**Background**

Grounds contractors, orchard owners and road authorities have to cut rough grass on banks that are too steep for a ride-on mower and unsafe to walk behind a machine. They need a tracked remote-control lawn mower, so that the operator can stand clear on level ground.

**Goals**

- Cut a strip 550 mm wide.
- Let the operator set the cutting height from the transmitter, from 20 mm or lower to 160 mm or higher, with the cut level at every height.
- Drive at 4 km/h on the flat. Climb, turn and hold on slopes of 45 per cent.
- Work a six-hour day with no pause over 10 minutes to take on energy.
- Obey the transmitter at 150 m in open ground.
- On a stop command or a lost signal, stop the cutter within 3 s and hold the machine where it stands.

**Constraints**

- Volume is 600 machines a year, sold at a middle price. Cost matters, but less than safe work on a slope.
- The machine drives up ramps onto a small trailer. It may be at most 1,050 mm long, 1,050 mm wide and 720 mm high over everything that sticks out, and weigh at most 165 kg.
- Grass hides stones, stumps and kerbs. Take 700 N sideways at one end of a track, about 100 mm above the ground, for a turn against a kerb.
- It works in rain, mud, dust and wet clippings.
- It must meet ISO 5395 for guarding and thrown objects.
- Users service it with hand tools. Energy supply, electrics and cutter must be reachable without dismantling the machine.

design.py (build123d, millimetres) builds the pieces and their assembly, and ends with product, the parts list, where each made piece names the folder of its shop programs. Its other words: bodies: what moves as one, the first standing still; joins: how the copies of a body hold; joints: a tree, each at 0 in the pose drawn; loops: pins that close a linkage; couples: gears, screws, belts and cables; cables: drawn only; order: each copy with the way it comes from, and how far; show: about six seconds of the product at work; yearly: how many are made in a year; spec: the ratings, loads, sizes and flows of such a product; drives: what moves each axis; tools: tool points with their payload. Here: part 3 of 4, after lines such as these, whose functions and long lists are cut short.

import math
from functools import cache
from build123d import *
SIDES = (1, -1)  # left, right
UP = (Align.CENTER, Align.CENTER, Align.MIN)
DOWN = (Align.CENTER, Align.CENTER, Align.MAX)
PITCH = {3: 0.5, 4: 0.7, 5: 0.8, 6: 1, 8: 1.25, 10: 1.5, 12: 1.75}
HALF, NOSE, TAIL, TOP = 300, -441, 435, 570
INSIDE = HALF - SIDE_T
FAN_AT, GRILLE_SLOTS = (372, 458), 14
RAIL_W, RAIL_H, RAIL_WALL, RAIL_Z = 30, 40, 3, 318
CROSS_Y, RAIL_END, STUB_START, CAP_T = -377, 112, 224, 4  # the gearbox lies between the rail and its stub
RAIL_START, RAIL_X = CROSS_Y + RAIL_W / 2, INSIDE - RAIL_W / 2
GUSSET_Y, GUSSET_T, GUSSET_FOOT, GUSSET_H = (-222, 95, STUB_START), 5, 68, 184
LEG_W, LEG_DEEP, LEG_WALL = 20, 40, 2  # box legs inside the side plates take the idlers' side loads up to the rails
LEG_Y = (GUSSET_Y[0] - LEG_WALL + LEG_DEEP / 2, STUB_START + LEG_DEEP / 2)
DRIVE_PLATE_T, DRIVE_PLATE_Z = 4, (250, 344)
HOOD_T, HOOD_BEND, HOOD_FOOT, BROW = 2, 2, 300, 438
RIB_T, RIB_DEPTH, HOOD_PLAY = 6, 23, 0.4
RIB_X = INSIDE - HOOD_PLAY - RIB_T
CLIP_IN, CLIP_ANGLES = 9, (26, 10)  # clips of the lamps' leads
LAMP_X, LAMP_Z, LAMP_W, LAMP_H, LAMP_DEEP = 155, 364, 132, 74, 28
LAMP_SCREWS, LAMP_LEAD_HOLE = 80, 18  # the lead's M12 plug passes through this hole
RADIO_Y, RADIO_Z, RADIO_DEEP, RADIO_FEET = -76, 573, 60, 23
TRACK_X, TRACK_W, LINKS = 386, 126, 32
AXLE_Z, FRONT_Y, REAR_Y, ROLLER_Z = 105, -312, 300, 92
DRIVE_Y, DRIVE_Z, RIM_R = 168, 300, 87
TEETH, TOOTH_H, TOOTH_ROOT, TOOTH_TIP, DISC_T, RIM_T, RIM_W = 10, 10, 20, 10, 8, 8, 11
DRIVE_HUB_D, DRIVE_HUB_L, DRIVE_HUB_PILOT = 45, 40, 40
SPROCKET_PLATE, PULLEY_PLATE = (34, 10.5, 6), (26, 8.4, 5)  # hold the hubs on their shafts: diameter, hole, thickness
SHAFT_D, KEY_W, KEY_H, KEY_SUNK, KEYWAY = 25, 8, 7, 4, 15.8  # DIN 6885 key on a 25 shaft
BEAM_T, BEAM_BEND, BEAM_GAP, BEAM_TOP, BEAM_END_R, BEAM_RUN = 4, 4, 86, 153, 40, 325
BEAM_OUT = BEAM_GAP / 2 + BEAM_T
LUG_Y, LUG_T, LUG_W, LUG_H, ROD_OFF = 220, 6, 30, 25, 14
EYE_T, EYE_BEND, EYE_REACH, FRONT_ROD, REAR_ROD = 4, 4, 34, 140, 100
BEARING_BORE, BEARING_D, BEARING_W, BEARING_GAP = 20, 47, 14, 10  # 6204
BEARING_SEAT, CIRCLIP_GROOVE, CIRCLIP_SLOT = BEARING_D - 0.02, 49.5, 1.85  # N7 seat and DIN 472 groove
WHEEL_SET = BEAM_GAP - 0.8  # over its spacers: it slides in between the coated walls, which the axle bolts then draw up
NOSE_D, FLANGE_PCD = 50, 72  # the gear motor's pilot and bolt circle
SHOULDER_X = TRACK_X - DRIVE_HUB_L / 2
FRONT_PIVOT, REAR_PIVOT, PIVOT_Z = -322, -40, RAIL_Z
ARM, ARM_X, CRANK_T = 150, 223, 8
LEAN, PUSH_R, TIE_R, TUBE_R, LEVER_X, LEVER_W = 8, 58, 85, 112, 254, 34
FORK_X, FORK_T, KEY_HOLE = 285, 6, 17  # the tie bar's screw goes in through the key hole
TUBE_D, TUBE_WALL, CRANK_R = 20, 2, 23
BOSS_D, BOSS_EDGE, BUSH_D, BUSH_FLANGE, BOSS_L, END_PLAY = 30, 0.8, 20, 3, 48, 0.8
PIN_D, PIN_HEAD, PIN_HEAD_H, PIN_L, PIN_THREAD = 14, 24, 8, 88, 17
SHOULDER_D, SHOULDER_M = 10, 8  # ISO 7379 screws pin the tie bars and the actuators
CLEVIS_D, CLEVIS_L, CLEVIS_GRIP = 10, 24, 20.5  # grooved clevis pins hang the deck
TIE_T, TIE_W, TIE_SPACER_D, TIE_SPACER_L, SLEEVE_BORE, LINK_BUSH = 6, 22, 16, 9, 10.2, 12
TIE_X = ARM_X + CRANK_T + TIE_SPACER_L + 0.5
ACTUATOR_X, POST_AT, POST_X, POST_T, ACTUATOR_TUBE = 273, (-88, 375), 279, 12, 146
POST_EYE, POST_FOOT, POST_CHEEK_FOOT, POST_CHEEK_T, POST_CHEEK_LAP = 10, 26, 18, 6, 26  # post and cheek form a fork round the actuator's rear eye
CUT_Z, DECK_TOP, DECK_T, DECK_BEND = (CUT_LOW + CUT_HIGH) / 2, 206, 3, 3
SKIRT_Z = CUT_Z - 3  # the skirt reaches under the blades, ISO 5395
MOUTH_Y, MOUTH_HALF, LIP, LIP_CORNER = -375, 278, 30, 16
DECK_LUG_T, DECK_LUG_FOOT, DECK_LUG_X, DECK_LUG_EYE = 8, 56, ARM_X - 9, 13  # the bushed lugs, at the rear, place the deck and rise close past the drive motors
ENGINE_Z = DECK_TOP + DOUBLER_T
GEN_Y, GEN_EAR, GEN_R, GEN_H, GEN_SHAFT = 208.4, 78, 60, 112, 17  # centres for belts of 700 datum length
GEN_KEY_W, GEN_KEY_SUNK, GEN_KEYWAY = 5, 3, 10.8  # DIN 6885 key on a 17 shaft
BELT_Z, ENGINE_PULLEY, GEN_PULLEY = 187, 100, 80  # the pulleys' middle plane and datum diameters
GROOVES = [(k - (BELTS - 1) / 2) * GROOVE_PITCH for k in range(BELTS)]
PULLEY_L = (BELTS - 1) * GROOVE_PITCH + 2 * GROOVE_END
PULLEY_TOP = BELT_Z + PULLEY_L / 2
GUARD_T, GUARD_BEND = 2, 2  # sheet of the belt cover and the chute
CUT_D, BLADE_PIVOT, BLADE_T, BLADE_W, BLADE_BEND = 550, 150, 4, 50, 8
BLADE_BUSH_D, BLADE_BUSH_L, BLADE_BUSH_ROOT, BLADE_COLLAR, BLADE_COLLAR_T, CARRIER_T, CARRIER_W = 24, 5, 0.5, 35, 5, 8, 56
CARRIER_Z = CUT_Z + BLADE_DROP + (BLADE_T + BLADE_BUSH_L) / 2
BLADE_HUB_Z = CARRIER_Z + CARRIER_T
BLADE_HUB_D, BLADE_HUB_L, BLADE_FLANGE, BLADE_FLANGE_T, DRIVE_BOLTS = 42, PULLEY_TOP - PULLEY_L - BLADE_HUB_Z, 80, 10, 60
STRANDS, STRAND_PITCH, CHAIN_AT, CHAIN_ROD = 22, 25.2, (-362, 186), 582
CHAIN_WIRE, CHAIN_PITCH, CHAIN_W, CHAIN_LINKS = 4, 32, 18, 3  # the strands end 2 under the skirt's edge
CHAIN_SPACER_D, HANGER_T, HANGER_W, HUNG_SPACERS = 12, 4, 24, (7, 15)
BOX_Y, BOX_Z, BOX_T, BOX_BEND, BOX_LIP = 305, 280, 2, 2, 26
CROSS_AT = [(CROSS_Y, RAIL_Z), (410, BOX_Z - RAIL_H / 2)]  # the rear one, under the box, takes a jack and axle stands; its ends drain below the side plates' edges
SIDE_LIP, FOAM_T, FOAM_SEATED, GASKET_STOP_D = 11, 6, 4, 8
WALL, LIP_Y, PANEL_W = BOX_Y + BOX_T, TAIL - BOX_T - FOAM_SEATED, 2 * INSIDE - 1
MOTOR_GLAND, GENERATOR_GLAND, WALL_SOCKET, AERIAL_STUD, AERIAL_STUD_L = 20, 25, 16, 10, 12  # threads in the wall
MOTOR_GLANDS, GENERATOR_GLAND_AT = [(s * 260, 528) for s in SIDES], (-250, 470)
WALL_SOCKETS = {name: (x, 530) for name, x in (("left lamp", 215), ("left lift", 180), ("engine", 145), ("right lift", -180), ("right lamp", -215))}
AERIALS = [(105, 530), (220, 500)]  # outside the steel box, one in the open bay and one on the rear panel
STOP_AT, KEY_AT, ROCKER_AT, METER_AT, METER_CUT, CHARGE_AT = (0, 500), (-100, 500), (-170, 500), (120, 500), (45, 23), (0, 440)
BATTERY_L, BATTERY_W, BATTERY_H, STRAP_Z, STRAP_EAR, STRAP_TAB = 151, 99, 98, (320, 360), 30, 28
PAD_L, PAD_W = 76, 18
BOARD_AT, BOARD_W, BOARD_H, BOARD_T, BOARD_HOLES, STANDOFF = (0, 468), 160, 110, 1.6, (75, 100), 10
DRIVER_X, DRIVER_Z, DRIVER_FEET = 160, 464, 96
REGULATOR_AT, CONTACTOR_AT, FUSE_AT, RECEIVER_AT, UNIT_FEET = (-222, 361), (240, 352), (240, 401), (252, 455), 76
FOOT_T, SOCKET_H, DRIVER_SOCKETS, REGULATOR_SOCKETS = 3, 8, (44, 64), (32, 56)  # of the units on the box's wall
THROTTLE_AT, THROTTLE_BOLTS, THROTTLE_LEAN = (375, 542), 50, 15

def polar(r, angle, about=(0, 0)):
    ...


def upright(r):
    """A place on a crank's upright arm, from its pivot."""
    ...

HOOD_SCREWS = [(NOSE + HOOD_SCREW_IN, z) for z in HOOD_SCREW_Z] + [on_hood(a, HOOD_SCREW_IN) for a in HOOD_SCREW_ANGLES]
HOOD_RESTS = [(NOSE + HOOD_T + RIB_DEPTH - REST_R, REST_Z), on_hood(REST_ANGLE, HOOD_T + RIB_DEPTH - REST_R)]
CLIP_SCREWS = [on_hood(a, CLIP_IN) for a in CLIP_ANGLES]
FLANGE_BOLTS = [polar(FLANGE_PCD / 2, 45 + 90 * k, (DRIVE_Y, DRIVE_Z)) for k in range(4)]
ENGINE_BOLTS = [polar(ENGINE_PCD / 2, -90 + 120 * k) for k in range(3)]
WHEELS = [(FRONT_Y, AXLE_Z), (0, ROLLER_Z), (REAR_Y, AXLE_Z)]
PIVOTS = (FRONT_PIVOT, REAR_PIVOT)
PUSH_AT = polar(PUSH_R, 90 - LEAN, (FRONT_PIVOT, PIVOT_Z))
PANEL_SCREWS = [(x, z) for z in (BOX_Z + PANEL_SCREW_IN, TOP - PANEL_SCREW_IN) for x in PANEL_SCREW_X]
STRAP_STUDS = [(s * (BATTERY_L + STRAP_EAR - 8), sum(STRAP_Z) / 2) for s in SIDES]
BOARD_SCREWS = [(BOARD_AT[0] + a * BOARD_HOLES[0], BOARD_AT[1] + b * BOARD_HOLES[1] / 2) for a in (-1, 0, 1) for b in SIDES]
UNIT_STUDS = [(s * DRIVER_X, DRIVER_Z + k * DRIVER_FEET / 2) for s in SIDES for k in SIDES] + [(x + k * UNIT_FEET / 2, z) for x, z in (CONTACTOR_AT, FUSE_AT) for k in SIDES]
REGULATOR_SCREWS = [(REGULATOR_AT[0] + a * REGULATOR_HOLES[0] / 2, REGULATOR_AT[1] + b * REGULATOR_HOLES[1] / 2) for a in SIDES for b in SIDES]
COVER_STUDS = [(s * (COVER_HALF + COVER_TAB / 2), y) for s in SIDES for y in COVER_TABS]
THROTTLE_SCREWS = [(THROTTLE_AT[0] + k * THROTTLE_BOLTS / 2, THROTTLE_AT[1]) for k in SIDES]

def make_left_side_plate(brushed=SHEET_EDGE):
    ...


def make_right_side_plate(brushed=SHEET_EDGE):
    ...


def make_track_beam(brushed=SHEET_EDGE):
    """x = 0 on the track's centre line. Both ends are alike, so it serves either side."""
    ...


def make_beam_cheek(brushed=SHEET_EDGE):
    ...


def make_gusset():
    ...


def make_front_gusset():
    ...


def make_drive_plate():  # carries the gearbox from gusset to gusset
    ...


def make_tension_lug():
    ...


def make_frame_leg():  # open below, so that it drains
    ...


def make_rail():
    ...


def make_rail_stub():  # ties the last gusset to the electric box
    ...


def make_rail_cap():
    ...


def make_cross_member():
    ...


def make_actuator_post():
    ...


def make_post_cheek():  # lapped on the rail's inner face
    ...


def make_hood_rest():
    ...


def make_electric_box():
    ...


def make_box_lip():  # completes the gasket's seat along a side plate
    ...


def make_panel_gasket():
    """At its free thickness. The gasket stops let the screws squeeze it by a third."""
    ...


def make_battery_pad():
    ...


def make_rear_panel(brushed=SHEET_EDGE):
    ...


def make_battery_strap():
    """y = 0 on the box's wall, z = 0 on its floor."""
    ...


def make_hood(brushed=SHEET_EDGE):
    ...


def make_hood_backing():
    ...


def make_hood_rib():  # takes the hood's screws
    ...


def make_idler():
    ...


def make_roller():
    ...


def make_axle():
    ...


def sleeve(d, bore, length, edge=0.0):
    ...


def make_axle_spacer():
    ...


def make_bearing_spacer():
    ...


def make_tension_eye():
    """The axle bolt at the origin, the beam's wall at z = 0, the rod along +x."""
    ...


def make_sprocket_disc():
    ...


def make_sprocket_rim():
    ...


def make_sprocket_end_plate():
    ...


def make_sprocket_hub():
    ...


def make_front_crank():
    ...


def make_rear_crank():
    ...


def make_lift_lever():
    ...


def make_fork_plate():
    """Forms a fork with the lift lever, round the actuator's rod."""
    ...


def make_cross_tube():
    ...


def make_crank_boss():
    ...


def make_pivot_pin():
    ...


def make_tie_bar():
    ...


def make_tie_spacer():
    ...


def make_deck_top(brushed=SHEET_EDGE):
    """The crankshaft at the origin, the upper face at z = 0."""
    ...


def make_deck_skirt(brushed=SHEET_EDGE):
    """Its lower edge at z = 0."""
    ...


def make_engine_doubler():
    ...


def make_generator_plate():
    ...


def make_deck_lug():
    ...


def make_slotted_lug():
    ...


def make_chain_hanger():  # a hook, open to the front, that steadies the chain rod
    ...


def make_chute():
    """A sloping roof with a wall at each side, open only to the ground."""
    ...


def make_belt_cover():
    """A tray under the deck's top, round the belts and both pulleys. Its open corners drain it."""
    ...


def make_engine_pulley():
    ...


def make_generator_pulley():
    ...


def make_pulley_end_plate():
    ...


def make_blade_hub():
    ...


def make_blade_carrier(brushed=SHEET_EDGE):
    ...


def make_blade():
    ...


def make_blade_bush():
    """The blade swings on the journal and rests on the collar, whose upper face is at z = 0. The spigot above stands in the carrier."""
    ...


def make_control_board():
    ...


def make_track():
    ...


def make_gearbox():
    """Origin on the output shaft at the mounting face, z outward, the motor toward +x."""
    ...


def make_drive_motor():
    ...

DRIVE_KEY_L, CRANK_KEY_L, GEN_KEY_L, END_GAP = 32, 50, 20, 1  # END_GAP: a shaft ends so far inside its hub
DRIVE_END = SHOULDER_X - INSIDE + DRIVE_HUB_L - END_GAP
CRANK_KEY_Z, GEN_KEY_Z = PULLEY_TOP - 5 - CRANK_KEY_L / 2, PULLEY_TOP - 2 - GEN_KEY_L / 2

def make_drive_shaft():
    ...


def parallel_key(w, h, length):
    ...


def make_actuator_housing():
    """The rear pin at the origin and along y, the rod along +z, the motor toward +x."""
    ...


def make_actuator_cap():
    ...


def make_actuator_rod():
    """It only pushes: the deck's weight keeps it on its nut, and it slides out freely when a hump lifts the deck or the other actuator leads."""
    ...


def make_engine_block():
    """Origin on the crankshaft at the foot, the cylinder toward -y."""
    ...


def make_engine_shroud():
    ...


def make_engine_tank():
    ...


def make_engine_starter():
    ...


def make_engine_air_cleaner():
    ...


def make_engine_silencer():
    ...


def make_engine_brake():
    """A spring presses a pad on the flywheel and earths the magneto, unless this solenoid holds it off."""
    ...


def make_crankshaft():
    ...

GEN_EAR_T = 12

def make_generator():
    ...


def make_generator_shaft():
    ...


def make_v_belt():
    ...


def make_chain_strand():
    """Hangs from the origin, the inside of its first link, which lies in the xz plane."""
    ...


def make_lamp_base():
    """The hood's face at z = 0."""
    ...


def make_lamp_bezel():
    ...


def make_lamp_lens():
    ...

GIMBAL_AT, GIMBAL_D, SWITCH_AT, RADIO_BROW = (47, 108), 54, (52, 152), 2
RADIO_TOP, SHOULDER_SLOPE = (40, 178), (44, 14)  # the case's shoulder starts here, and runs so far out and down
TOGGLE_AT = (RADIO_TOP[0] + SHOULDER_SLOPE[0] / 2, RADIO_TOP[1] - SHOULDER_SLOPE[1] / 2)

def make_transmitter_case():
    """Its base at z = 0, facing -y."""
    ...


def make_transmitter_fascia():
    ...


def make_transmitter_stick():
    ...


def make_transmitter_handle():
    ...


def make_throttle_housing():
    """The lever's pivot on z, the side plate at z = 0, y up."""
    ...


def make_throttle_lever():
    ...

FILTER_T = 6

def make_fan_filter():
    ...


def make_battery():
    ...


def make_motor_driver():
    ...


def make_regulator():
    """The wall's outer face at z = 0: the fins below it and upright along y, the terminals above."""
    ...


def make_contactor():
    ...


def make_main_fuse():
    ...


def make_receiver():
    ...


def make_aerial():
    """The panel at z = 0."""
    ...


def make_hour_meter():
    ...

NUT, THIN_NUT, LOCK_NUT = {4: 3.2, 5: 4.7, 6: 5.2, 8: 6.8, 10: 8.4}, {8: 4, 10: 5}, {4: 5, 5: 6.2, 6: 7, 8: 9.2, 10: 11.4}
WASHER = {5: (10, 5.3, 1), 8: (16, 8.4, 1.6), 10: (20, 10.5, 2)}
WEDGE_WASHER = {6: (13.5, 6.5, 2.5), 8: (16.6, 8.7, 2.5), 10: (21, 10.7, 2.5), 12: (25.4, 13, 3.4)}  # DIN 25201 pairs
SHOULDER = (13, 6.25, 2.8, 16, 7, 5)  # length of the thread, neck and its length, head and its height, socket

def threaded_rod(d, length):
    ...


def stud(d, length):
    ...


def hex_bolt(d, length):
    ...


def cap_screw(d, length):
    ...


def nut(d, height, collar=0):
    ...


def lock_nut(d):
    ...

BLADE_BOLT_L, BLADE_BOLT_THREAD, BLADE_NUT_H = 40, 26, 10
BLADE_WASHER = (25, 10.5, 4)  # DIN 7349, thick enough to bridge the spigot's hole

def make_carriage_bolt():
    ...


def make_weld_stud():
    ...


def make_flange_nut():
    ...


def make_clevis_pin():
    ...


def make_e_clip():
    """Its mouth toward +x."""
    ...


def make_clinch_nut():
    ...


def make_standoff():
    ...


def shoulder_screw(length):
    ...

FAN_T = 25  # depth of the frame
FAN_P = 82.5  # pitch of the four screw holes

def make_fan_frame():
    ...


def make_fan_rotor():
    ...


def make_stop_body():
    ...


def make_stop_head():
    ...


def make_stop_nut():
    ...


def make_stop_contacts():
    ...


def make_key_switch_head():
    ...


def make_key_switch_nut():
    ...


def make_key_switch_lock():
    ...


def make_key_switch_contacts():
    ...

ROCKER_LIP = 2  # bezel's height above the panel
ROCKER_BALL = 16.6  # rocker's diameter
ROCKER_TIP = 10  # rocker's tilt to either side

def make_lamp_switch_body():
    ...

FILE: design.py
def make_lamp_switch_rocker():
    r, up = ROCKER_BALL / 2, ROCKER_LIP - 0.2
    with BuildPart() as rocker:
        with Locations(Location((0, 0, 0), (ROCKER_TIP, 0, 0))):
            Sphere(r)  # a ball cut to a rocker, so that it tips in its seat without a gap
            with Locations((0, 0, -r / 2)):
                Box(2 * r, 2 * r, r, align=DOWN, mode=Mode.SUBTRACT)
            for side, align in ((1, Align.MIN), (-1, Align.MAX)):
                with Locations(Location((0, 0, up), (side * ROCKER_TIP, 0, 0))):
                    Box(3 * r, 3 * r, 2 * r, align=(Align.CENTER, align, Align.MIN), mode=Mode.SUBTRACT)
            with Locations(Location((0, 0, up), (ROCKER_TIP, 0, 0))):
                with Locations((0, r / 2, 0)):
                    Box(r / 12, r / 3, 0.4, mode=Mode.SUBTRACT)  # I
            with Locations(Location((0, 0, up), (-ROCKER_TIP, 0, 0))):
                with Locations((0, -r / 2, 0)):
                    Torus(r / 6, r / 24, mode=Mode.SUBTRACT)  # O
    return rocker.part


GLANDS = {MOTOR_GLAND: (25, 27, 8, 12), GENERATOR_GLAND: (30, 30, 9, 14)}  # across flats, height, length of the thread, cable
PANEL_NUTS = {WALL_SOCKET: (19, 3), MOTOR_GLAND: (26, 6), GENERATOR_GLAND: (32, 6)}  # across flats, thickness
SOCKET_FACE, SOCKET_TAIL, SOCKET_DEEP, PLUG_THREAD, PLUG_REACH, PLUG_L = 4, 15, 9, 12, 8.5, 36


@cache
def cable_gland(d):
    """The wall at z = 0, the dome above it."""
    flats, height, reach, cable = GLANDS[d]
    with BuildPart() as gland:
        with BuildSketch(Plane.XY, Plane.XY.offset(11)):
            RegularPolygon(flats / 2, 6, major_radius=False)
        extrude(amount=7)
        Cylinder(flats / 2 - 1, height, align=UP)
        fillet(gland.edges().group_by(Axis.Z)[-1], 4)
        Cylinder(d / 2, reach, align=DOWN)
        Hole(cable / 2 + 0.1)
    return gland.part


@cache
def panel_nut(d):
    flats, thickness = PANEL_NUTS[d]
    with BuildPart() as ring:
        with BuildSketch():
            RegularPolygon(flats / 2, 6, major_radius=False)
            Circle(d / 2, mode=Mode.SUBTRACT)
        extrude(amount=thickness)
    return ring.part


def make_wall_socket():
    """The wall at z = 0, the plug above it."""
    with BuildPart() as socket:
        with BuildSketch():
            RegularPolygon(10, 6, major_radius=False)
        extrude(amount=SOCKET_FACE)
        Cylinder(WALL_SOCKET / 2, SOCKET_TAIL, align=DOWN)
        with Locations((0, 0, SOCKET_FACE)):
            Cylinder(PLUG_THREAD / 2, SOCKET_DEEP, align=DOWN, mode=Mode.SUBTRACT)
    return socket.part


def make_cable_plug():
    """The socket's face at z = 0."""
    with BuildPart() as plug:
        Cylinder(PLUG_THREAD / 2, PLUG_REACH, align=DOWN)
        Cylinder(7.5, 10, align=UP)  # coupling ring
        with Locations((0, 0, 10)):
            Cone(6.5, 4.5, PLUG_L - 10, align=UP)
    return plug.part


def make_socket_cap():
    """The socket's face at z = 0."""
    with BuildPart() as cap:
        Cylinder(PLUG_THREAD / 2, PLUG_REACH, align=DOWN)
        Cylinder(7.5, 8, align=UP)
        chamfer(cap.edges().group_by(Axis.Z)[-1], 1)
    return cap.part


def make_tube_plug():
    with BuildPart() as plug:
        Cylinder(TUBE_D / 2, 2.5, align=UP)
        fillet(plug.edges().group_by(Axis.Z)[-1], 1)
        Cylinder(TUBE_D / 2 - TUBE_WALL - 1.5, 12, align=DOWN)
        with Locations(*((0, 0, -z) for z in (3, 6.5, 10))):
            Cylinder(TUBE_D / 2 - TUBE_WALL + 0.3, 0.8)  # ribs, which bend in the tube
        with Locations((0, 0, 1)):
            Cylinder(TUBE_D / 2 - TUBE_WALL - 2.7, 13, align=DOWN, mode=Mode.SUBTRACT)
    return plug.part


CIRCLIP_T = 1.75  # ring thickness
CIRCLIP_LUG = 6.4  # height of the lugs, across the ring
CIRCLIP_B = 4.4  # ring's width opposite the gap
CIRCLIP_HOLE = 2.5  # plier holes
CIRCLIP_GAP = 7.3  # gap between the lugs, fitted


def make_circlip():
    outer = CIRCLIP_GROOVE / 2  # it presses on the groove's floor
    reach, across = outer - CIRCLIP_LUG + CIRCLIP_HOLE, CIRCLIP_GAP / 2 + CIRCLIP_HOLE  # a plier hole from the middle of the ring, and of the gap
    turn = math.asin(across / reach)
    with BuildPart() as ring:
        with BuildSketch() as flat:
            Circle(outer + CIRCLIP_B)
            with Locations((0, -0.2 * CIRCLIP_B)):
                Circle(outer - 0.8 * CIRCLIP_B, mode=Mode.SUBTRACT)  # off centre: the ring thins towards its lugs
            with Locations(Location((0, 0, 0), (0, 0, math.degrees(turn)))):
                with Locations((-CIRCLIP_GAP / 4, -outer)):
                    Rectangle(2 * CIRCLIP_HOLE + CIRCLIP_GAP / 2, 2 * CIRCLIP_LUG)
            mirror(about=Plane.YZ)
            Circle(outer, mode=Mode.INTERSECT)
            Rectangle(CIRCLIP_GAP, 2 * outer, align=(Align.CENTER, Align.MAX), mode=Mode.SUBTRACT)
            fillet(flat.vertices(), 0.2 * CIRCLIP_B)
            with Locations(*[(side * across, -reach * math.cos(turn)) for side in (-1, 1)]):
                Circle(CIRCLIP_HOLE / 2, mode=Mode.SUBTRACT)  # for the pliers
        extrude(amount=CIRCLIP_T)
    return ring.part


PIVOT_BUSH_L, PIVOT_BUSH_RIM = 14, 26  # length with the flange, and the flange's diameter


def make_pivot_bush():
    with BuildPart() as bush:
        with Locations((0, 0, BUSH_FLANGE - PIVOT_BUSH_L)):
            Cylinder(BUSH_D / 2, PIVOT_BUSH_L, align=UP)
        Cylinder(PIVOT_BUSH_RIM / 2, BUSH_FLANGE, align=UP)
        Hole(PIN_D / 2)
        levels = bush.edges().filter_by(GeomType.CIRCLE).group_by(Axis.Z)
        chamfer(levels[0] + levels[-1], 0.4)
    return bush.part


CLIP_D, CLIP_W, CLIP_T, CLIP_REACH = 5, 10, 1.2, 10.5  # P-clip: cable, band, and from the screw to the cable


def make_cable_clip():
    """The screw on z, the cable along y at +x."""
    r = CLIP_D / 2 + CLIP_T
    with BuildPart() as clip:
        with BuildSketch():
            Circle(CLIP_W / 2)
            Rectangle(CLIP_REACH, CLIP_W, align=(Align.MIN, Align.CENTER))
            Circle(4.4 / 2, mode=Mode.SUBTRACT)
        extrude(amount=2 * CLIP_T)
        with Locations(Location((CLIP_REACH, 0, r), (90, 0, 0))):
            Cylinder(r, CLIP_W)
            Cylinder(CLIP_D / 2, CLIP_W, mode=Mode.SUBTRACT)
    return clip.part


# ---------------------------------------------------------------- Places
X, Y, Z = (1, 0, 0), (0, 1, 0), (0, 0, 1)
FORE, BELOW = (0, -1, 0), (0, 0, -1)


def place(x, y, z, up=Z, along=None):
    return Plane((x, y, z), along or (Y if up[0] else X), up).location


def outward(s, x, y, z, way=1, along=Y):
    """On side s, the piece's z pointing out of the machine (way = -1: into it)."""
    return place(s * x, y, z, (s * way, 0, 0), along)


def fore_and_aft(s, x, t, y=0, z=0):
    """A plate drawn in y and z that lies on side s from x to x + t."""
    return place(x if s > 0 else -x - t, y, z, X)


def facing_aft(x, z, y=WALL, along=(-1, 0, 0)):
    return place(x, y, z, Y, along)


def on_actuator(s):
    way = Vector(0, PUSH_AT[0] - POST_AT[0], PUSH_AT[1] - POST_AT[1]).normalized()
    return place(s * ACTUATOR_X, *POST_AT, tuple(way), tuple(way.cross(Vector(X))))


def on_tensioner(s, y, wall, at, off=ROD_OFF, way=1):
    """On the rod of the idler at y, at that distance from the beam's middle; z points to the middle."""
    return place(s * (TRACK_X + wall * (BEAM_OUT + off)), math.copysign(at, y), AXLE_Z, (0, -way * math.copysign(1, y), 0))


def on_blade(s, z, up=Z):
    return place(0, s * BLADE_PIVOT, z, up, (0, s, 0))


def on_radio(x, y, z, up=Z):
    return place(x, RADIO_Y + y, RADIO_Z + z, up)


STATIONS = [(s, y, z) for s in SIDES for y, z in WHEELS]
BEARING_SEATS = (-BEARING_GAP / 2 - BEARING_W, BEARING_GAP / 2)
AXLE_ENDS = [(s, TRACK_X + wall * (BEAM_OUT + (EYE_T if y else 0)), y, z, wall) for s, y, z in STATIONS for wall in SIDES]
TENSIONERS = [(s, y, wall) for s in SIDES for y in (FRONT_Y, REAR_Y) for wall in SIDES]
CRANKS = [(s, y) for y in PIVOTS for s in SIDES]
TIE_ENDS = [(s, y + upright(TIE_R)[0], PIVOT_Z + upright(TIE_R)[1]) for s, y in CRANKS]
BOSS_X = INSIDE - RAIL_W - END_PLAY - BUSH_FLANGE - BOSS_L
TUBE_AT = polar(TUBE_R, 90 - LEAN, (FRONT_PIVOT, PIVOT_Z))
FAN_X = INSIDE - FILTER_T
FAN_SCREWS = [(FAN_AT[0] + a * FAN_P / 2, FAN_AT[1] + b * FAN_P / 2) for a in SIDES for b in SIDES]
LAMP_SCREW_X = [s * LAMP_X + k * LAMP_SCREWS / 2 for s in SIDES for k in SIDES]
STRAND_X = [(k - (STRANDS - 1) / 2) * STRAND_PITCH for k in range(STRANDS)]
CHAIN_SPACER_L = STRAND_PITCH - CHAIN_WIRE - 0.2
STRAP_MIDDLE = sum(STRAP_Z) / 2
PAD_SEATS = [seat for s in SIDES for seat in (  # behind, over and beside each battery
    (s * BATTERY_L / 2, WALL + BATTERY_W + FOAM_SEATED, STRAP_MIDDLE, FORE),
    (s * BATTERY_L / 2, WALL + BATTERY_W - PAD_W / 2 - 3, BOX_Z + BOX_T + BATTERY_H + FOAM_SEATED, BELOW),
    (s * (BATTERY_L + FOAM_SEATED), WALL + BATTERY_W / 2, STRAP_MIDDLE, (-s, 0, 0)))]
BOARD_Y = BOX_Y + STANDOFF
COLLAR_Z = CARRIER_Z - BLADE_BUSH_L
END_PLATE_X = SHOULDER_X + DRIVE_HUB_L
CLEVIS_X = ARM_X + CRANK_T
LAMP_SOCKETS, LIFT_SOCKETS = ([WALL_SOCKETS[f"{hand} {use}"] for hand in ("left", "right")] for use in ("lamp", "lift"))

GEN_PLATE_Z = PULLEY_TOP - PULLEY_L - PULLEY_PLATE[2]

if __name__ == "__main__":
    beam, cheek, gusset, lug, rail = make_track_beam(), make_beam_cheek(), make_gusset(), make_tension_lug(), make_rail()
    stub, rail_cap, drive_plate, chain_hanger = make_rail_stub(), make_rail_cap(), make_drive_plate(), make_chain_hanger()
    front_gusset, leg, post_cheek, hood_rest = make_front_gusset(), make_frame_leg(), make_post_cheek(), make_hood_rest()
    slotted_lug, clevis_pin, e_clip, carriage_bolt, weld_stud, flange_nut = make_slotted_lug(), make_clevis_pin(), make_e_clip(), make_carriage_bolt(), make_weld_stud(), make_flange_nut()
    post, box_lip, rib, clip = make_actuator_post(), make_box_lip(), make_hood_rib(), make_cable_clip()
    idler, roller, axle, axle_spacer, bearing_spacer, eye = make_idler(), make_roller(), make_axle(), make_axle_spacer(), make_bearing_spacer(), make_tension_eye()
    inner_ring, outer_ring, circlip = sleeve(28.6, BEARING_BORE, BEARING_W), sleeve(BEARING_D, 28.8, BEARING_W), make_circlip()
    front_rod, rear_rod, track = threaded_rod(10, FRONT_ROD), threaded_rod(10, REAR_ROD), make_track()
    gearbox, motor, drive_shaft, drive_key = make_gearbox(), make_drive_motor(), make_drive_shaft(), parallel_key(KEY_W, KEY_H, DRIVE_KEY_L)
    disc, rim, sprocket_hub, end_plate = make_sprocket_disc(), make_sprocket_rim(), make_sprocket_hub(), make_sprocket_end_plate()
    front_crank, rear_crank, lever, fork, boss, pin = make_front_crank(), make_rear_crank(), make_lift_lever(), make_fork_plate(), make_crank_boss(), make_pivot_pin()
    pivot_bush, tie_bar, tie_spacer, tube_plug = make_pivot_bush(), make_tie_bar(), make_tie_spacer(), make_tube_plug()
    tie_bush, lug_bush = sleeve(LINK_BUSH, 10.03, TIE_T), sleeve(LINK_BUSH, 10.03, DECK_LUG_T)
    actuator, actuator_cap, actuator_rod = make_actuator_housing(), make_actuator_cap(), make_actuator_rod()
    deck_lug, blade, blade_bush, strand, chain_spacer = make_deck_lug(), make_blade(), make_blade_bush(), make_chain_strand(), sleeve(CHAIN_SPACER_D, 8.4, CHAIN_SPACER_L)
    lamp_base, lamp_bezel, lamp_lens, stick = make_lamp_base(), make_lamp_bezel(), make_lamp_lens(), make_transmitter_stick()
    battery, pad, driver, standoff, fan_filter, aerial = make_battery(), make_battery_pad(), make_motor_driver(), make_standoff(), make_fan_filter(), make_aerial()
    clinch_nut, gasket_stop, wall_socket, plug = make_clinch_nut(), sleeve(GASKET_STOP_D, 5.3, FOAM_SEATED), make_wall_socket(), make_cable_plug()
    v_belt, cross_member = make_v_belt(), make_cross_member()
    washer = {d: sleeve(*sizes) for d, sizes in WASHER.items()}
    wedge_washer = {d: sleeve(*sizes) for d, sizes in WEDGE_WASHER.items()}
    on_engine, on_generator = place(0, 0, ENGINE_Z), place(0, GEN_Y, ENGINE_Z)
    on_stop, on_key, on_rocker = (facing_aft(*at, TAIL) for at in (STOP_AT, KEY_AT, ROCKER_AT))
    on_fan = outward(-1, FAN_X, *FAN_AT, -1)
    on_throttle = place(HALF, *THROTTLE_AT, X)

    assembly = Compound(children=[
        place(HALF, 0, 0) * make_left_side_plate(),  # Left side plate-1
        place(-HALF, 0, 0) * make_right_side_plate(),  # Right side plate-1
        *[place(s * TRACK_X, 0, 0, Z, (s, 0, 0)) * beam for s in SIDES],  # Track beam
        *[fore_and_aft(s, TRACK_X - BEAM_OUT, BEAM_T) * cheek for s in SIDES],  # Beam cheek
        *[place(s * HALF, GUSSET_Y[0], BEAM_TOP, (0, -s, 0), (s, 0, 0)) * front_gusset for s in SIDES],  # Front gusset
        *[place(s * HALF, y, BEAM_TOP, (0, -s, 0), (s, 0, 0)) * gusset for s in SIDES for y in GUSSET_Y[1:]],  # Gusset
        *[place(s * (INSIDE - LEG_W / 2), y, BEAM_TOP - BEAM_T) * leg for s in SIDES for y in LEG_Y],  # Frame leg
        *[place(s * (TRACK_X + w * BEAM_OUT), math.copysign(LUG_Y, y), AXLE_Z, Y, (s * w, 0, 0)) * lug for s, y, w in TENSIONERS],  # Tension lug
        *[fore_and_aft(s, HALF, DRIVE_PLATE_T) * drive_plate for s in SIDES],  # Drive plate
        *[place(s * RAIL_X, RAIL_START, RAIL_Z, Y) * rail for s in SIDES],  # Rail
        *[place(s * RAIL_X, STUB_START, RAIL_Z, Y) * stub for s in SIDES],  # Rail stub
        *[place(s * RAIL_X, y, RAIL_Z, FORE) * rail_cap for s in SIDES for y in (RAIL_END + CAP_T / 2, STUB_START - CAP_T / 2)],  # Rail cap
        *[place(0, *at, X) * cross_member for at in CROSS_AT],  # Cross member
        *[fore_and_aft(s, POST_X, POST_T, *POST_AT) * post for s in SIDES],  # Actuator post
        *[fore_and_aft(s, INSIDE - RAIL_W - POST_CHEEK_T, POST_CHEEK_T, *POST_AT) * post_cheek for s in SIDES],  # Post cheek
        *[fore_and_aft(s, INSIDE - RIB_T, RIB_T, *at) * hood_rest for s in SIDES for at in HOOD_RESTS],  # Hood rest
        place(0, 0, 0) * make_electric_box(),  # Electric box-1
        *[place(s * (INSIDE - SIDE_LIP / 2), LIP_Y, (TOP + BOX_Z) / 2, FORE) * box_lip for s in SIDES],  # Box lip

        place(0, 0, 0) * make_hood(),  # Hood-1
        place(0, 0, 0) * make_hood_backing(),  # Hood backing-1
        *[fore_and_aft(s, RIB_X, RIB_T) * rib for s in SIDES],  # Hood rib
        *[outward(s, HALF, *at) * wedge_washer[6] for s in SIDES for at in HOOD_SCREWS],  # Hood washer
        *[outward(s, HALF + WEDGE_WASHER[6][2], *at) * cap_screw(6, 12) for s in SIDES for at in HOOD_SCREWS],  # Hood screw
        *[place(s * LAMP_X, NOSE, LAMP_Z, FORE) * lamp_base for s in SIDES],  # Lamp base
        *[place(s * LAMP_X, NOSE, LAMP_Z, FORE) * lamp_bezel for s in SIDES],  # Lamp bezel
        *[place(s * LAMP_X, NOSE, LAMP_Z, FORE) * lamp_lens for s in SIDES],  # Lamp lens
        *[facing_aft(x, LAMP_Z, NOSE + HOOD_T) * cap_screw(5, 12) for x in LAMP_SCREW_X],  # Lamp screw
        *[outward(s, RIB_X, *at, -1, (0, *polar(1, a - 90))) * clip for s in SIDES for a, at in zip(CLIP_ANGLES, CLIP_SCREWS)],  # Cable clip
        *[outward(s, RIB_X - 2 * CLIP_T, *at, -1) * cap_screw(4, 8) for s in SIDES for at in CLIP_SCREWS],  # Clip screw

        *[outward(s, TRACK_X, y, z) * idler for s, y, z in STATIONS if y],  # Idler
        *[outward(s, TRACK_X, y, z) * roller for s, y, z in STATIONS if not y],  # Roller
        *[outward(s, TRACK_X + seat, y, z) * outer_ring for s, y, z in STATIONS for seat in BEARING_SEATS],  # Bearing outer ring
        *[outward(s, TRACK_X + seat, y, z) * inner_ring for s, y, z in STATIONS for seat in BEARING_SEATS],  # Bearing inner ring
        *[outward(s, TRACK_X + BEARING_GAP / 2 + BEARING_W + 0.05, y, z) * circlip for s, y, z in STATIONS],  # Circlip
        *[outward(s, TRACK_X - BEARING_GAP / 2, y, z) * bearing_spacer for s, y, z in STATIONS],  # Bearing spacer
        *[outward(s, TRACK_X, y, z) * axle for s, y, z in STATIONS],  # Axle
        *[outward(s, TRACK_X + w * WHEEL_SET / 2, y, z, -w) * axle_spacer for s, y, z in STATIONS for w in SIDES],  # Axle spacer
        *[outward(s, x, y, z, w) * wedge_washer[12] for s, x, y, z, w in AXLE_ENDS],  # Axle washer
        *[outward(s, x + w * WEDGE_WASHER[12][2], y, z, w) * hex_bolt(12, 30) for s, x, y, z, w in AXLE_ENDS],  # Axle bolt
        *[outward(s, TRACK_X + w * BEAM_OUT, y, AXLE_Z, w, (0, -math.copysign(1, y), 0)) * eye for s, y, w in TENSIONERS],  # Tension eye
        *[on_tensioner(s, y, w, abs(y) - EYE_REACH + EYE_T + 1, way=-1) * front_rod for s, y, w in TENSIONERS if y < 0],  # Front tension rod
        *[on_tensioner(s, y, w, abs(y) - EYE_REACH + EYE_T + 1, way=-1) * rear_rod for s, y, w in TENSIONERS if y > 0],  # Rear tension rod
        *[on_tensioner(s, y, w, abs(y) - EYE_REACH) * nut(10, NUT[10]) for s, y, w in TENSIONERS],  # Jam nut
        *[on_tensioner(s, y, w, LUG_Y + k * LUG_T / 2, way=-k) * nut(10, NUT[10]) for s, y, w in TENSIONERS for k in SIDES],  # Tension nut
        *[place(s * TRACK_X, 0, 0) * track for s in SIDES],  # Track

        *[outward(s, INSIDE, DRIVE_Y, DRIVE_Z, along=Z) * gearbox for s in SIDES],  # Gearbox
        *[outward(s, INSIDE, DRIVE_Y, DRIVE_Z, along=Z) * motor for s in SIDES],  # Drive motor
        *[outward(s, INSIDE, DRIVE_Y, DRIVE_Z, along=Z) * drive_shaft for s in SIDES],  # Drive shaft
        *[outward(s, HALF + DRIVE_PLATE_T, *at) * wedge_washer[8] for s in SIDES for at in FLANGE_BOLTS],  # Gearbox washer
        *[outward(s, HALF + DRIVE_PLATE_T + WEDGE_WASHER[8][2], *at) * hex_bolt(8, 25) for s in SIDES for at in FLANGE_BOLTS],  # Gearbox bolt
        *[place(s * TRACK_X, DRIVE_Y, DRIVE_Z + SHAFT_D / 2 - KEY_SUNK) * drive_key for s in SIDES],  # Sprocket key
        *[outward(s, TRACK_X, DRIVE_Y, DRIVE_Z, along=Z) * sprocket_hub for s in SIDES],  # Sprocket hub
        *[outward(s, TRACK_X, DRIVE_Y, DRIVE_Z, along=Z) * disc for s in SIDES],  # Sprocket disc
        *[outward(s, TRACK_X + w * DISC_T / 2, DRIVE_Y, DRIVE_Z, w) * rim for s in SIDES for w in SIDES],  # Sprocket rim
        *[outward(s, END_PLATE_X, DRIVE_Y, DRIVE_Z) * end_plate for s in SIDES],  # Sprocket end plate
        *[outward(s, END_PLATE_X + SPROCKET_PLATE[2], DRIVE_Y, DRIVE_Z) * wedge_washer[10] for s in SIDES],  # Sprocket washer
        *[outward(s, END_PLATE_X + SPROCKET_PLATE[2] + WEDGE_WASHER[10][2], DRIVE_Y, DRIVE_Z) * hex_bolt(10, 25) for s in SIDES],  # Sprocket bolt

        *[outward(s, BOSS_X, y, PIVOT_Z) * boss for s, y in CRANKS],  # Crank boss
        *[fore_and_aft(s, ARM_X, CRANK_T, FRONT_PIVOT, PIVOT_Z) * front_crank for s in SIDES],  # Front crank
        *[fore_and_aft(s, ARM_X, CRANK_T, REAR_PIVOT, PIVOT_Z) * rear_crank for s in SIDES],  # Rear crank
        *[fore_and_aft(s, LEVER_X, CRANK_T, FRONT_PIVOT, PIVOT_Z) * lever for s in SIDES],  # Lift lever
        *[fore_and_aft(s, FORK_X, FORK_T, FRONT_PIVOT, PIVOT_Z) * fork for s in SIDES],  # Fork plate
        place(0, *TUBE_AT, X) * make_cross_tube(),  # Cross tube-1
        *[outward(s, FORK_X + FORK_T, *TUBE_AT) * tube_plug for s in SIDES],  # Tube plug
        *[outward(s, x, y, PIVOT_Z, w) * pivot_bush for s, y in CRANKS for x, w in ((BOSS_X + BOSS_L, 1), (BOSS_X, -1))],  # Pivot bush
        *[outward(s, HALF, y, PIVOT_Z) * pin for s, y in CRANKS],  # Pivot pin
        *[outward(s, HALF - PIN_L, y, PIVOT_Z, -1) * washer[10] for s, y in CRANKS],  # Pivot washer
        *[outward(s, HALF - PIN_L - WASHER[10][2], y, PIVOT_Z, -1) * lock_nut(10) for s, y in CRANKS],  # Pivot nut
        *[fore_and_aft(s, TIE_X, TIE_T, sum(PIVOTS) / 2 + upright(TIE_R)[0], TIE_ENDS[0][2]) * tie_bar for s in SIDES],  # Tie bar
        *[outward(s, TIE_X, y, z) * tie_bush for s, y, z in TIE_ENDS],  # Tie bush
        *[outward(s, ARM_X + CRANK_T, y, z) * tie_spacer for s, y, z in TIE_ENDS],  # Tie spacer
        *[outward(s, ARM_X + CRANK_T, y, z) * shoulder_screw(16) for s, y, z in TIE_ENDS],  # Tie screw
        *[outward(s, ARM_X, y, z, -1) * nut(8, THIN_NUT[8]) for s, y, z in TIE_ENDS],  # Tie nut
        *[on_actuator(s) * actuator for s in SIDES],  # Actuator housing
        *[on_actuator(s) * actuator_cap for s in SIDES],  # Actuator cap
        *[on_actuator(s) * actuator_rod for s in SIDES],  # Actuator rod
        *[outward(s, POST_X, *POST_AT, -1) * shoulder_screw(20) for s in SIDES],  # Post screw
        *[outward(s, LEVER_X + CRANK_T, *PUSH_AT) * shoulder_screw(30) for s in SIDES],  # Lever screw
        *[outward(s, LEVER_X, *PUSH_AT, -1) * nut(8, THIN_NUT[8]) for s in SIDES],  # Lever nut
        *[outward(s, CLEVIS_X, y + ARM, PIVOT_Z) * clevis_pin for s, y in CRANKS],  # Hanger pin
        *[outward(s, CLEVIS_X - CLEVIS_GRIP, y + ARM, PIVOT_Z) * washer[10] for s, y in CRANKS],  # Hanger washer
        *[outward(s, CLEVIS_X - CLEVIS_GRIP, y + ARM, PIVOT_Z, -1, BELOW) * e_clip for s, y in CRANKS],  # Hanger clip

        place(0, 0, DECK_TOP) * make_deck_top(),  # Deck top-1
        place(0, 0, SKIRT_Z) * make_deck_skirt(),  # Deck skirt-1
        place(0, 0, DECK_TOP) * make_engine_doubler(),  # Engine doubler-1
        place(0, 0, DECK_TOP) * make_generator_plate(),  # Generator plate-1
        *[fore_and_aft(s, DECK_LUG_X, DECK_LUG_T, REAR_PIVOT + ARM, PIVOT_Z) * deck_lug for s in SIDES],  # Deck lug
        *[outward(s, DECK_LUG_X, REAR_PIVOT + ARM, PIVOT_Z) * lug_bush for s in SIDES],  # Lug bush
        *[fore_and_aft(s, DECK_LUG_X, DECK_LUG_T, FRONT_PIVOT + ARM, PIVOT_Z) * slotted_lug for s in SIDES],  # Slotted lug
        *[place(STRAND_X[k] - STRAND_PITCH / 2, *CHAIN_AT, X) * chain_hanger for k in HUNG_SPACERS],  # Chain hanger
        place(CHAIN_ROD / 2, *CHAIN_AT, X) * threaded_rod(8, CHAIN_ROD),  # Chain rod-1
        *[place(x, CHAIN_AT[0], CHAIN_AT[1] + (CHAIN_W - 2 * CHAIN_WIRE - 2) / 2, Z, Y) * strand for x in STRAND_X],  # Chain strand
        *[place(x + (STRAND_PITCH - CHAIN_SPACER_L) / 2, *CHAIN_AT, X) * chain_spacer for x in STRAND_X[:-1]],  # Chain spacer
        *[outward(s, MOUTH_HALF - DECK_T, *CHAIN_AT, -1) * nut(8, NUT[8]) for s in SIDES],  # Chain rod inner nut
        *[outward(s, MOUTH_HALF, *CHAIN_AT) * washer[8] for s in SIDES],  # Chain rod washer
        *[outward(s, MOUTH_HALF + WASHER[8][2], *CHAIN_AT) * lock_nut(8) for s in SIDES],  # Chain rod nut
        place(0, 0, 0) * make_chute(),  # Chute-1
        *[place(*at, DECK_TOP - DECK_T, BELOW) * weld_stud for at in COVER_STUDS],  # Cover stud
        place(0, 0, 0) * make_belt_cover(),  # Belt cover-1
        *[place(*at, DECK_TOP - DECK_T - GUARD_T, BELOW) * flange_nut for at in COVER_STUDS],  # Cover nut

        on_engine * make_engine_block(),  # Engine block-1
        on_engine * make_engine_shroud(),  # Engine shroud-1
        on_engine * make_engine_tank(),  # Engine tank-1
        on_engine * make_engine_starter(),  # Engine starter-1
        on_engine * make_engine_air_cleaner(),  # Engine air cleaner-1
        on_engine * make_engine_silencer(),  # Engine silencer-1
        on_engine * make_engine_brake(),  # Engine brake-1
        on_engine * make_crankshaft(),  # Crankshaft-1
        *[place(*at, DECK_TOP - DECK_T, BELOW) * wedge_washer[8] for at in ENGINE_BOLTS],  # Engine washer
        *[place(*at, DECK_TOP - DECK_T - WEDGE_WASHER[8][2], BELOW) * hex_bolt(8, 25) for at in ENGINE_BOLTS],  # Engine bolt
        on_generator * make_generator(),  # Generator-1
        on_generator * make_generator_shaft(),  # Generator shaft-1
        *[place(s * GEN_EAR, GEN_Y, DECK_TOP - DECK_T, BELOW) * carriage_bolt for s in SIDES],  # Generator bolt
        *[place(s * GEN_EAR, GEN_Y, ENGINE_Z + GEN_EAR_T) * washer[8] for s in SIDES],  # Generator washer
        *[place(s * GEN_EAR, GEN_Y, ENGINE_Z + GEN_EAR_T + WASHER[8][2]) * lock_nut(8) for s in SIDES],  # Generator nut
        place(GEN_SHAFT / 2 - GEN_KEY_SUNK, GEN_Y, GEN_KEY_Z, X, Z) * parallel_key(GEN_KEY_W, GEN_KEY_W, GEN_KEY_L),  # Generator key-1
        place(0, GEN_Y, BELT_Z) * make_generator_pulley(),  # Generator pulley-1
        place(0, GEN_Y, GEN_PLATE_Z) * make_pulley_end_plate(),  # Pulley end plate-1
        place(0, GEN_Y, GEN_PLATE_Z, BELOW) * wedge_washer[8],  # Pulley washer-1
        place(0, GEN_Y, GEN_PLATE_Z - WEDGE_WASHER[8][2], BELOW) * hex_bolt(8, 20),  # Pulley bolt-1
        *[place(0, 0, BELT_Z - z) * v_belt for z in GROOVES],  # V-belt
        place(SHAFT_D / 2 - KEY_SUNK, 0, CRANK_KEY_Z, X, Z) * parallel_key(KEY_W, KEY_H, CRANK_KEY_L),  # Crank key-1
        place(0, 0, BELT_Z) * make_engine_pulley(),  # Engine pulley-1
        place(0, 0, BLADE_HUB_Z) * make_blade_hub(),  # Blade hub-1
        place(0, 0, CARRIER_Z, Z, Y) * make_blade_carrier(),  # Blade carrier-1
        place(0, 0, CARRIER_Z, BELOW) * wedge_washer[10],  # Centre washer-1
        place(0, 0, CARRIER_Z - WEDGE_WASHER[10][2], BELOW) * hex_bolt(10, 35),  # Centre bolt-1
        *[place(0, s * DRIVE_BOLTS / 2, CARRIER_Z, BELOW) * wedge_washer[8] for s in SIDES],  # Carrier washer
        *[place(0, s * DRIVE_BOLTS / 2, CARRIER_Z - WEDGE_WASHER[8][2], BELOW) * hex_bolt(8, 20) for s in SIDES],  # Carrier bolt
        *[on_blade(s, CUT_Z) * blade for s in SIDES],  # Blade
        *[on_blade(s, COLLAR_Z) * blade_bush for s in SIDES],  # Blade bush
        *[on_blade(s, COLLAR_Z - BLADE_COLLAR_T, BELOW) * hex_bolt(10, BLADE_BOLT_L) for s in SIDES],  # Blade bolt
        *[on_blade(s, BLADE_HUB_Z) * sleeve(*BLADE_WASHER) for s in SIDES],  # Blade washer
        *[on_blade(s, BLADE_HUB_Z + BLADE_WASHER[2]) * nut(10, NUT[10], BLADE_NUT_H) for s in SIDES],  # Blade nut

        *[place(x, LIP_Y - BOX_T, z, FORE) * clinch_nut for x, z in PANEL_SCREWS],  # Panel clinch nut
        *[facing_aft(x, z, BOX_Y) * stud(5, 12) for x, z in STRAP_STUDS],  # Strap stud
        *[facing_aft(x, z, BOX_Y) * stud(4, 12) for x, z in UNIT_STUDS],  # Unit stud
        *[facing_aft(x, z, BOX_Y) * standoff for x, z in BOARD_SCREWS],  # Standoff
        *[place(x, BOX_Y, z, FORE) * cable_gland(MOTOR_GLAND) for x, z in MOTOR_GLANDS],  # Motor gland
        *[facing_aft(*at) * panel_nut(MOTOR_GLAND) for at in MOTOR_GLANDS],  # Motor gland nut
        place(GENERATOR_GLAND_AT[0], BOX_Y, GENERATOR_GLAND_AT[1], FORE) * cable_gland(GENERATOR_GLAND),  # Generator gland-1
        facing_aft(*GENERATOR_GLAND_AT) * panel_nut(GENERATOR_GLAND),  # Generator gland nut-1
        *[place(x, BOX_Y, z, FORE) * wall_socket for x, z in LAMP_SOCKETS],  # Lamp socket
        *[place(x, BOX_Y, z, FORE) * wall_socket for x, z in LIFT_SOCKETS],  # Lift socket
        place(WALL_SOCKETS["engine"][0], BOX_Y, WALL_SOCKETS["engine"][1], FORE) * wall_socket,  # Engine socket-1
        *[facing_aft(*at) * panel_nut(WALL_SOCKET) for at in WALL_SOCKETS.values()],  # Socket nut
        *[place(x, BOX_Y - SOCKET_FACE, z, FORE) * plug for x, z in LAMP_SOCKETS],  # Lamp plug
        *[place(x, BOX_Y - SOCKET_FACE, z, FORE) * plug for x, z in LIFT_SOCKETS],  # Lift plug
        place(WALL_SOCKETS["engine"][0], BOX_Y - SOCKET_FACE, WALL_SOCKETS["engine"][1], FORE) * plug,  # Engine plug-1
        *[place(x, y, z, (0, way, 0)) * aerial for (x, z), y, way in zip(AERIALS, (BOX_Y, TAIL), (-1, 1))],  # Aerial
        *[place(x, y, z, (0, way, 0)) * nut(10, THIN_NUT[10]) for (x, z), y, way in zip(AERIALS, (WALL, TAIL - BOX_T), (1, -1))],  # Aerial nut
        facing_aft(*BOARD_AT, BOARD_Y) * make_control_board(),  # Control board-1
        *[facing_aft(x, z, BOARD_Y + BOARD_T) * cap_screw(3, 5) for x, z in BOARD_SCREWS],  # Board screw
        *[facing_aft(s * DRIVER_X, DRIVER_Z, along=Z) * driver for s in SIDES],  # Motor driver
        facing_aft(*REGULATOR_AT, BOX_Y) * make_regulator(),  # Regulator-1
        *[facing_aft(*at) * cap_screw(5, 10) for at in REGULATOR_SCREWS],  # Regulator screw
        facing_aft(*CONTACTOR_AT) * make_contactor(),  # Contactor-1
        facing_aft(*FUSE_AT) * make_main_fuse(),  # Main fuse-1
        facing_aft(*RECEIVER_AT) * make_receiver(),  # Receiver-1
        *[facing_aft(x, z, WALL + FOOT_T) * lock_nut(4) for x, z in UNIT_STUDS],  # Unit nut
        *[place(s * BATTERY_L / 2, WALL + BATTERY_W / 2, BOX_Z + BOX_T) * battery for s in SIDES],  # Battery
        place(0, WALL, BOX_Z + BOX_T) * make_battery_strap(),  # Battery strap-1
        *[place(*seat) * pad for seat in PAD_SEATS],  # Battery pad
        *[facing_aft(x, z, WALL + BOX_T) * lock_nut(5) for x, z in STRAP_STUDS],  # Strap nut
        on_fan * make_fan_frame(),  # Fan frame-1
        on_fan * make_fan_rotor(),  # Fan rotor-1
        *[outward(-1, HALF, *at) * cap_screw(4, 40) for at in FAN_SCREWS],  # Fan screw
        *[outward(-1, FAN_X - FAN_T, *at, -1) * lock_nut(4) for at in FAN_SCREWS],  # Fan nut
        outward(1, HALF, *FAN_AT) * fan_filter,  # Fan filter-1
        outward(-1, INSIDE, *FAN_AT, -1) * fan_filter,  # Fan filter-2
        *[outward(1, HALF + FILTER_T, *at) * cap_screw(4, 16) for at in FAN_SCREWS],  # Filter screw
        *[outward(1, INSIDE, *at, -1) * lock_nut(4) for at in FAN_SCREWS],  # Filter nut
        on_throttle * make_throttle_housing(),  # Throttle housing-1
        on_throttle * Rot(0, 0, THROTTLE_LEAN) * make_throttle_lever(),  # Throttle lever-1
        *[outward(1, INSIDE, *at, -1) * washer[5] for at in THROTTLE_SCREWS],  # Throttle sealing washer
        *[outward(1, INSIDE - WASHER[5][2], *at, -1) * cap_screw(5, 12) for at in THROTTLE_SCREWS],  # Throttle screw
        place(0, TAIL, 0, FORE) * make_rear_panel(),  # Rear panel-1

        place(0, TAIL - BOX_T, 0, FORE) * make_panel_gasket(),  # Panel gasket-1
        *[facing_aft(x, z, LIP_Y) * gasket_stop for x, z in PANEL_SCREWS],  # Gasket stop
        *[facing_aft(x, z, TAIL) * cap_screw(5, 12) for x, z in PANEL_SCREWS],  # Panel screw
        on_stop * make_stop_body(),  # Stop body-1
        on_stop * make_stop_head(),  # Stop head-1
        on_stop * make_stop_nut(),  # Stop nut-1
        on_stop * make_stop_contacts(),  # Stop contacts-1
        on_key * make_key_switch_head(),  # Key switch head-1
        on_key * make_key_switch_lock(),  # Key switch lock-1
        on_key * make_key_switch_nut(),  # Key switch nut-1
        on_key * make_key_switch_contacts(),  # Key switch contacts-1
        on_rocker * make_lamp_switch_body(),  # Lamp switch body-1
        on_rocker * make_lamp_switch_rocker(),  # Lamp switch rocker-1
        facing_aft(*METER_AT, TAIL) * make_hour_meter(),  # Hour meter-1
        facing_aft(*CHARGE_AT, TAIL) * wall_socket,  # Charging socket-1
        place(CHARGE_AT[0], TAIL - BOX_T, CHARGE_AT[1], FORE) * panel_nut(WALL_SOCKET),  # Charging socket nut-1
        facing_aft(*CHARGE_AT, TAIL + SOCKET_FACE) * make_socket_cap(),  # Charging cap-1

        on_radio(0, 0, 0) * make_transmitter_case(),  # Transmitter case-1
        on_radio(0, 0, 0) * make_transmitter_fascia(),  # Transmitter fascia-1
        *[on_radio(s * x, 1.5 - RADIO_DEEP / 2, z, FORE) * stick for x, z in (GIMBAL_AT, SWITCH_AT) for s in SIDES],  # Transmitter stick
        *[on_radio(s * TOGGLE_AT[0], -8, TOGGLE_AT[1], (s * SHOULDER_SLOPE[1], 0, SHOULDER_SLOPE[0])) * stick for s in SIDES],  # Transmitter toggle
        on_radio(0, 18, RADIO_TOP[1]) * make_transmitter_handle(),  # Transmitter handle-1
    ])


# ---------------------------------------------------------------- Product
RED, BLACK, ZINC, STEEL = "#e5271a paint", "black paint", "zinc steel", "mild steel S235"


def made(name, finish, material=STEEL, **more):
    return {name: {"folder": name.lower().replace(" ", "_"), "material": material, "finish": finish, **more}}


def standard(name, size, finish=ZINC, **more):
    return {name: {"bought": size, "finish": finish, **more}}


def unit(name, sold_as, material, finish, grams, **more):
    return {name: {"bought": sold_as, "material": material, "finish": finish, "grams": grams, **more}}


def thread(d, start, end, male=False, pitch=None):
    return {"male": male, "d": d, "pitch": pitch or PITCH[d], "from": start, "to": end}


def shoulder(name, length, grams):
    reach, _, neck = SHOULDER[:3]
    return unit(name, f"shoulder screw {SHOULDER_D} x {length}, M{SHOULDER_M}, ISO 7379, 12.9", "alloy steel 12.9", "blackened steel", grams, threads=[thread(SHOULDER_M, (0, 0, -neck), (0, 0, -reach), True)])


def wedge(name, m, grams):
    return unit(name, f"wedge lock washer pair M{m}, DIN 25201, {WEDGE_WASHER[m][0]} x {WEDGE_WASHER[m][2]}", "hardened steel", ZINC, grams)


def gland(name, d, cables, grams):
    yield unit(name, f"cable gland M{d} x 1.5, cable {cables} mm, nylon, with panel seal, IP68", "pa6", "black plastic", grams, threads=[thread(d, (0, 0, 0), (0, 0, -GLANDS[d][2]), True, 1.5)])
    yield unit(f"{name} nut", f"locknut M{d} x 1.5, nylon", "pa6", "black plastic", d / 10, threads=[thread(d, (0, 0, 0), (0, 0, PANEL_NUTS[d][1]), False, 1.5)])


def coded_socket(use, coding, rating):
    return unit(f"{use} socket", f"M12 {coding} panel socket, {rating}, thread M16, with panel seal, IP67", "brass, nickel plated", "nickel", 20.6,
                threads=[thread(WALL_SOCKET, (0, 0, -SOCKET_TAIL), (0, 0, 0), True, 1.5), thread(PLUG_THREAD, (0, 0, SOCKET_FACE - SOCKET_DEEP), (0, 0, SOCKET_FACE), False, 1)])


def screwed_in(name, sold_as, material, grams):
    return unit(name, sold_as, material, "black plastic", grams, threads=[thread(PLUG_THREAD, (0, 0, -PLUG_REACH), (0, 0, 0), True, 1)])


def copies(name, *numbers):
    return [f"{name}-{k}" for k in numbers]


def first(name, count):
    return copies(name, *range(1, count + 1))


def pair(name, k):
    return copies(name, 2 * k - 1, 2 * k)


def gussets(k):
    return [f"Front gusset-{k}", *pair("Gusset", k)]


def one(*names, k=1):
    return [f"{name}-{k}" for name in names]


def put(what, way=Z, travel=60, **more):
    return {"put": [what] if isinstance(what, str) else what, "from": way, "travel": travel, **more}


def begin(*what):
    return {"put": list(what)}


def group(name, *steps):
    return {"group": name, "steps": list(steps)}


def side(s):
    return (s, 0, 0)


def hinge(name, on, moves, at, axis=X, **more):
    return {"name": name, "type": "hinge", "on": on, "moves": moves, "at": at, "axis": axis, **more}


def laid(body, d, corners):
    """Stations of a cable along corners on one body, each rounded as widely as its neighbours allow."""
    at = [Vector(p) for p in corners]
    runs = [b - a for a, b in zip(at, at[1:])]
    bent = [False, *(a.get_angle(b) > 0.1 for a, b in zip(runs, runs[1:])), False]
    room = [run.length / (2 if bent[k] and bent[k + 1] else 1) for k, run in enumerate(runs)]
    stations = [(at[0], runs[0])]
    for k in range(1, len(runs)):
        back = min(room[k - 1], room[k]) * bent[k]
        stations += [(at[k] + run.normalized() * way * back, run) for way, run in ((-1, runs[k - 1]), (1, runs[k]))]
    stations.append((at[-1], runs[-1]))
    inner = [(p, run) for (p, run), (q, _) in zip(stations[1:], stations[2:]) if min((p - q).length, (p - at[0]).length) > d]
    return [[body, tuple(p), tuple(run.normalized())] for p, run in (stations[0], *inner, stations[-1])]


def lead(d, *corners, to=None, finish="black rubber"):
    """A cable on the frame. With to = (body, corners...) it goes on in a free loop to that body."""
    return {"d": d, "finish": finish, "through": laid("frame", d, corners) + (laid(to[0], d, to[1:]) if to else [])}


GEAR_MOTOR = "brushless gear motor 24 V 550 W, at most 180 deep behind its flange, 3000 rpm, 27:1 planetary and spur gearbox, Hall sensors, spring brake with hand release, IP54"
ACTUATOR = "electric linear actuator 24 V, 1500 N, 6 mm/s, stroke 65, self-locking, end switches, push-only (mechanical spline)"
ENGINE = "vertical-shaft four-stroke petrol engine 196 cc, 5.5 kW, recoil start, shaft 25 mm, downward exhaust, 10 N m flywheel brake and stop switch held off by a 24 V 0.5 A solenoid"
GENERATOR = "permanent-magnet generator 28 V 2000 W, shaft 17 mm"
LAMP = "LED lamp 24 V 10 W, sealed, 132 x 74"
RADIO = "two-stick radio transmitter 2.4 GHz, 8 channels"
THROTTLE = "T-grip throttle lever with friction pivot and Bowden cable"
FAN = "axial fan 92 x 92 x 25, 24 V, 87 m3/h"
STOP = "emergency stop button 22 mm, 40 mm head, twist release, 2 NC, with panel seal, IP65"
KEY_SWITCH = "panel key switch 22 mm, 2 positions, maintained, 1 NO, with panel seal, IP65"
CODINGS = {"Lamp": ("A", "3 poles, 250 V, 4 A"), "Lift": ("B", "5 poles, 60 V, 4 A"), "Engine": ("D", "4 poles, 250 V, 4 A")}  # no plug fits another kind's socket
ROCKER = "round rocker switch, hole 20, on-off, 10 A 250 V, sealed front"

PIECES = [
    *(made(name, RED) for name in ("Left side plate", "Right side plate", "Track beam", "Beam cheek", "Front gusset", "Gusset", "Frame leg", "Drive plate", "Tension lug", "Rail", "Rail stub", "Rail cap",
                                   "Cross member", "Post cheek", "Hood rest", "Electric box", "Box lip", "Rear panel", "Hood")),
    made("Actuator post", RED, threads=[thread(SHOULDER_M, (0, 0, 0), (0, 0, POST_T))]),
    made("Hood rib", RED, threads=[thread(m, (*at, 0), (*at, RIB_T)) for m, places in ((6, HOOD_SCREWS), (4, CLIP_SCREWS)) for at in places]),
    made("Hood backing", "#b81c14 paint"),
    *(made(name, BLACK) for name in ("Sprocket disc", "Sprocket rim", "Sprocket hub", "Crank boss", "Front crank", "Rear crank", "Lift lever", "Fork plate", "Cross tube", "Tie bar",
                                     "Deck top", "Deck skirt", "Engine doubler", "Generator plate", "Deck lug", "Slotted lug", "Chain hanger", "Chute", "Belt cover", "Tension eye")),
    *(made(name, ZINC) for name in ("Battery strap", "Sprocket end plate", "Pulley end plate")),
    *(made(name, ZINC, "steel C45") for name in ("Axle", "Pivot pin", "Blade hub", "Engine pulley", "Generator pulley")),
    made("Blade bush", "blackened steel", "steel C45"),
    *(made(name, ZINC) for name in ("Axle spacer", "Bearing spacer", "Tie spacer")),
    *(made(name, ZINC, "cast iron") for name in ("Idler", "Roller")),
    made("Blade carrier", ZINC, "structural steel S355"),
    made("Blade", "blackened steel", "alloy steel 42CrMo4"),
    *(made(name, "black rubber", "foam") for name in ("Panel gasket", "Battery pad")),
    made("Control board", "green plastic", "FR4"),

    unit("Track", "rubber track 126 x 60 x 32 links, steel cords and bars", "rubber", "#2a2b2e rubber", 6700, flexible=True),
    unit("Gearbox", GEAR_MOTOR, "aluminium", "aluminium", 1500, threads=[thread(8, (*polar(FLANGE_PCD / 2, 45 + 90 * k), 0), (*polar(FLANGE_PCD / 2, 45 + 90 * k), -17)) for k in range(4)]),
    unit("Drive motor", GEAR_MOTOR, "steel and copper", BLACK, 4000),
    unit("Drive shaft", GEAR_MOTOR, "steel", "steel", 600, threads=[thread(10, (0, 0, DRIVE_END), (0, 0, DRIVE_END - 25))]),
    unit("Actuator housing", ACTUATOR, "aluminium", "aluminium", 700),
    unit("Actuator cap", ACTUATOR, "pa6", "black plastic", 10),
    unit("Actuator rod", ACTUATOR, "aluminium", "aluminium", 140),
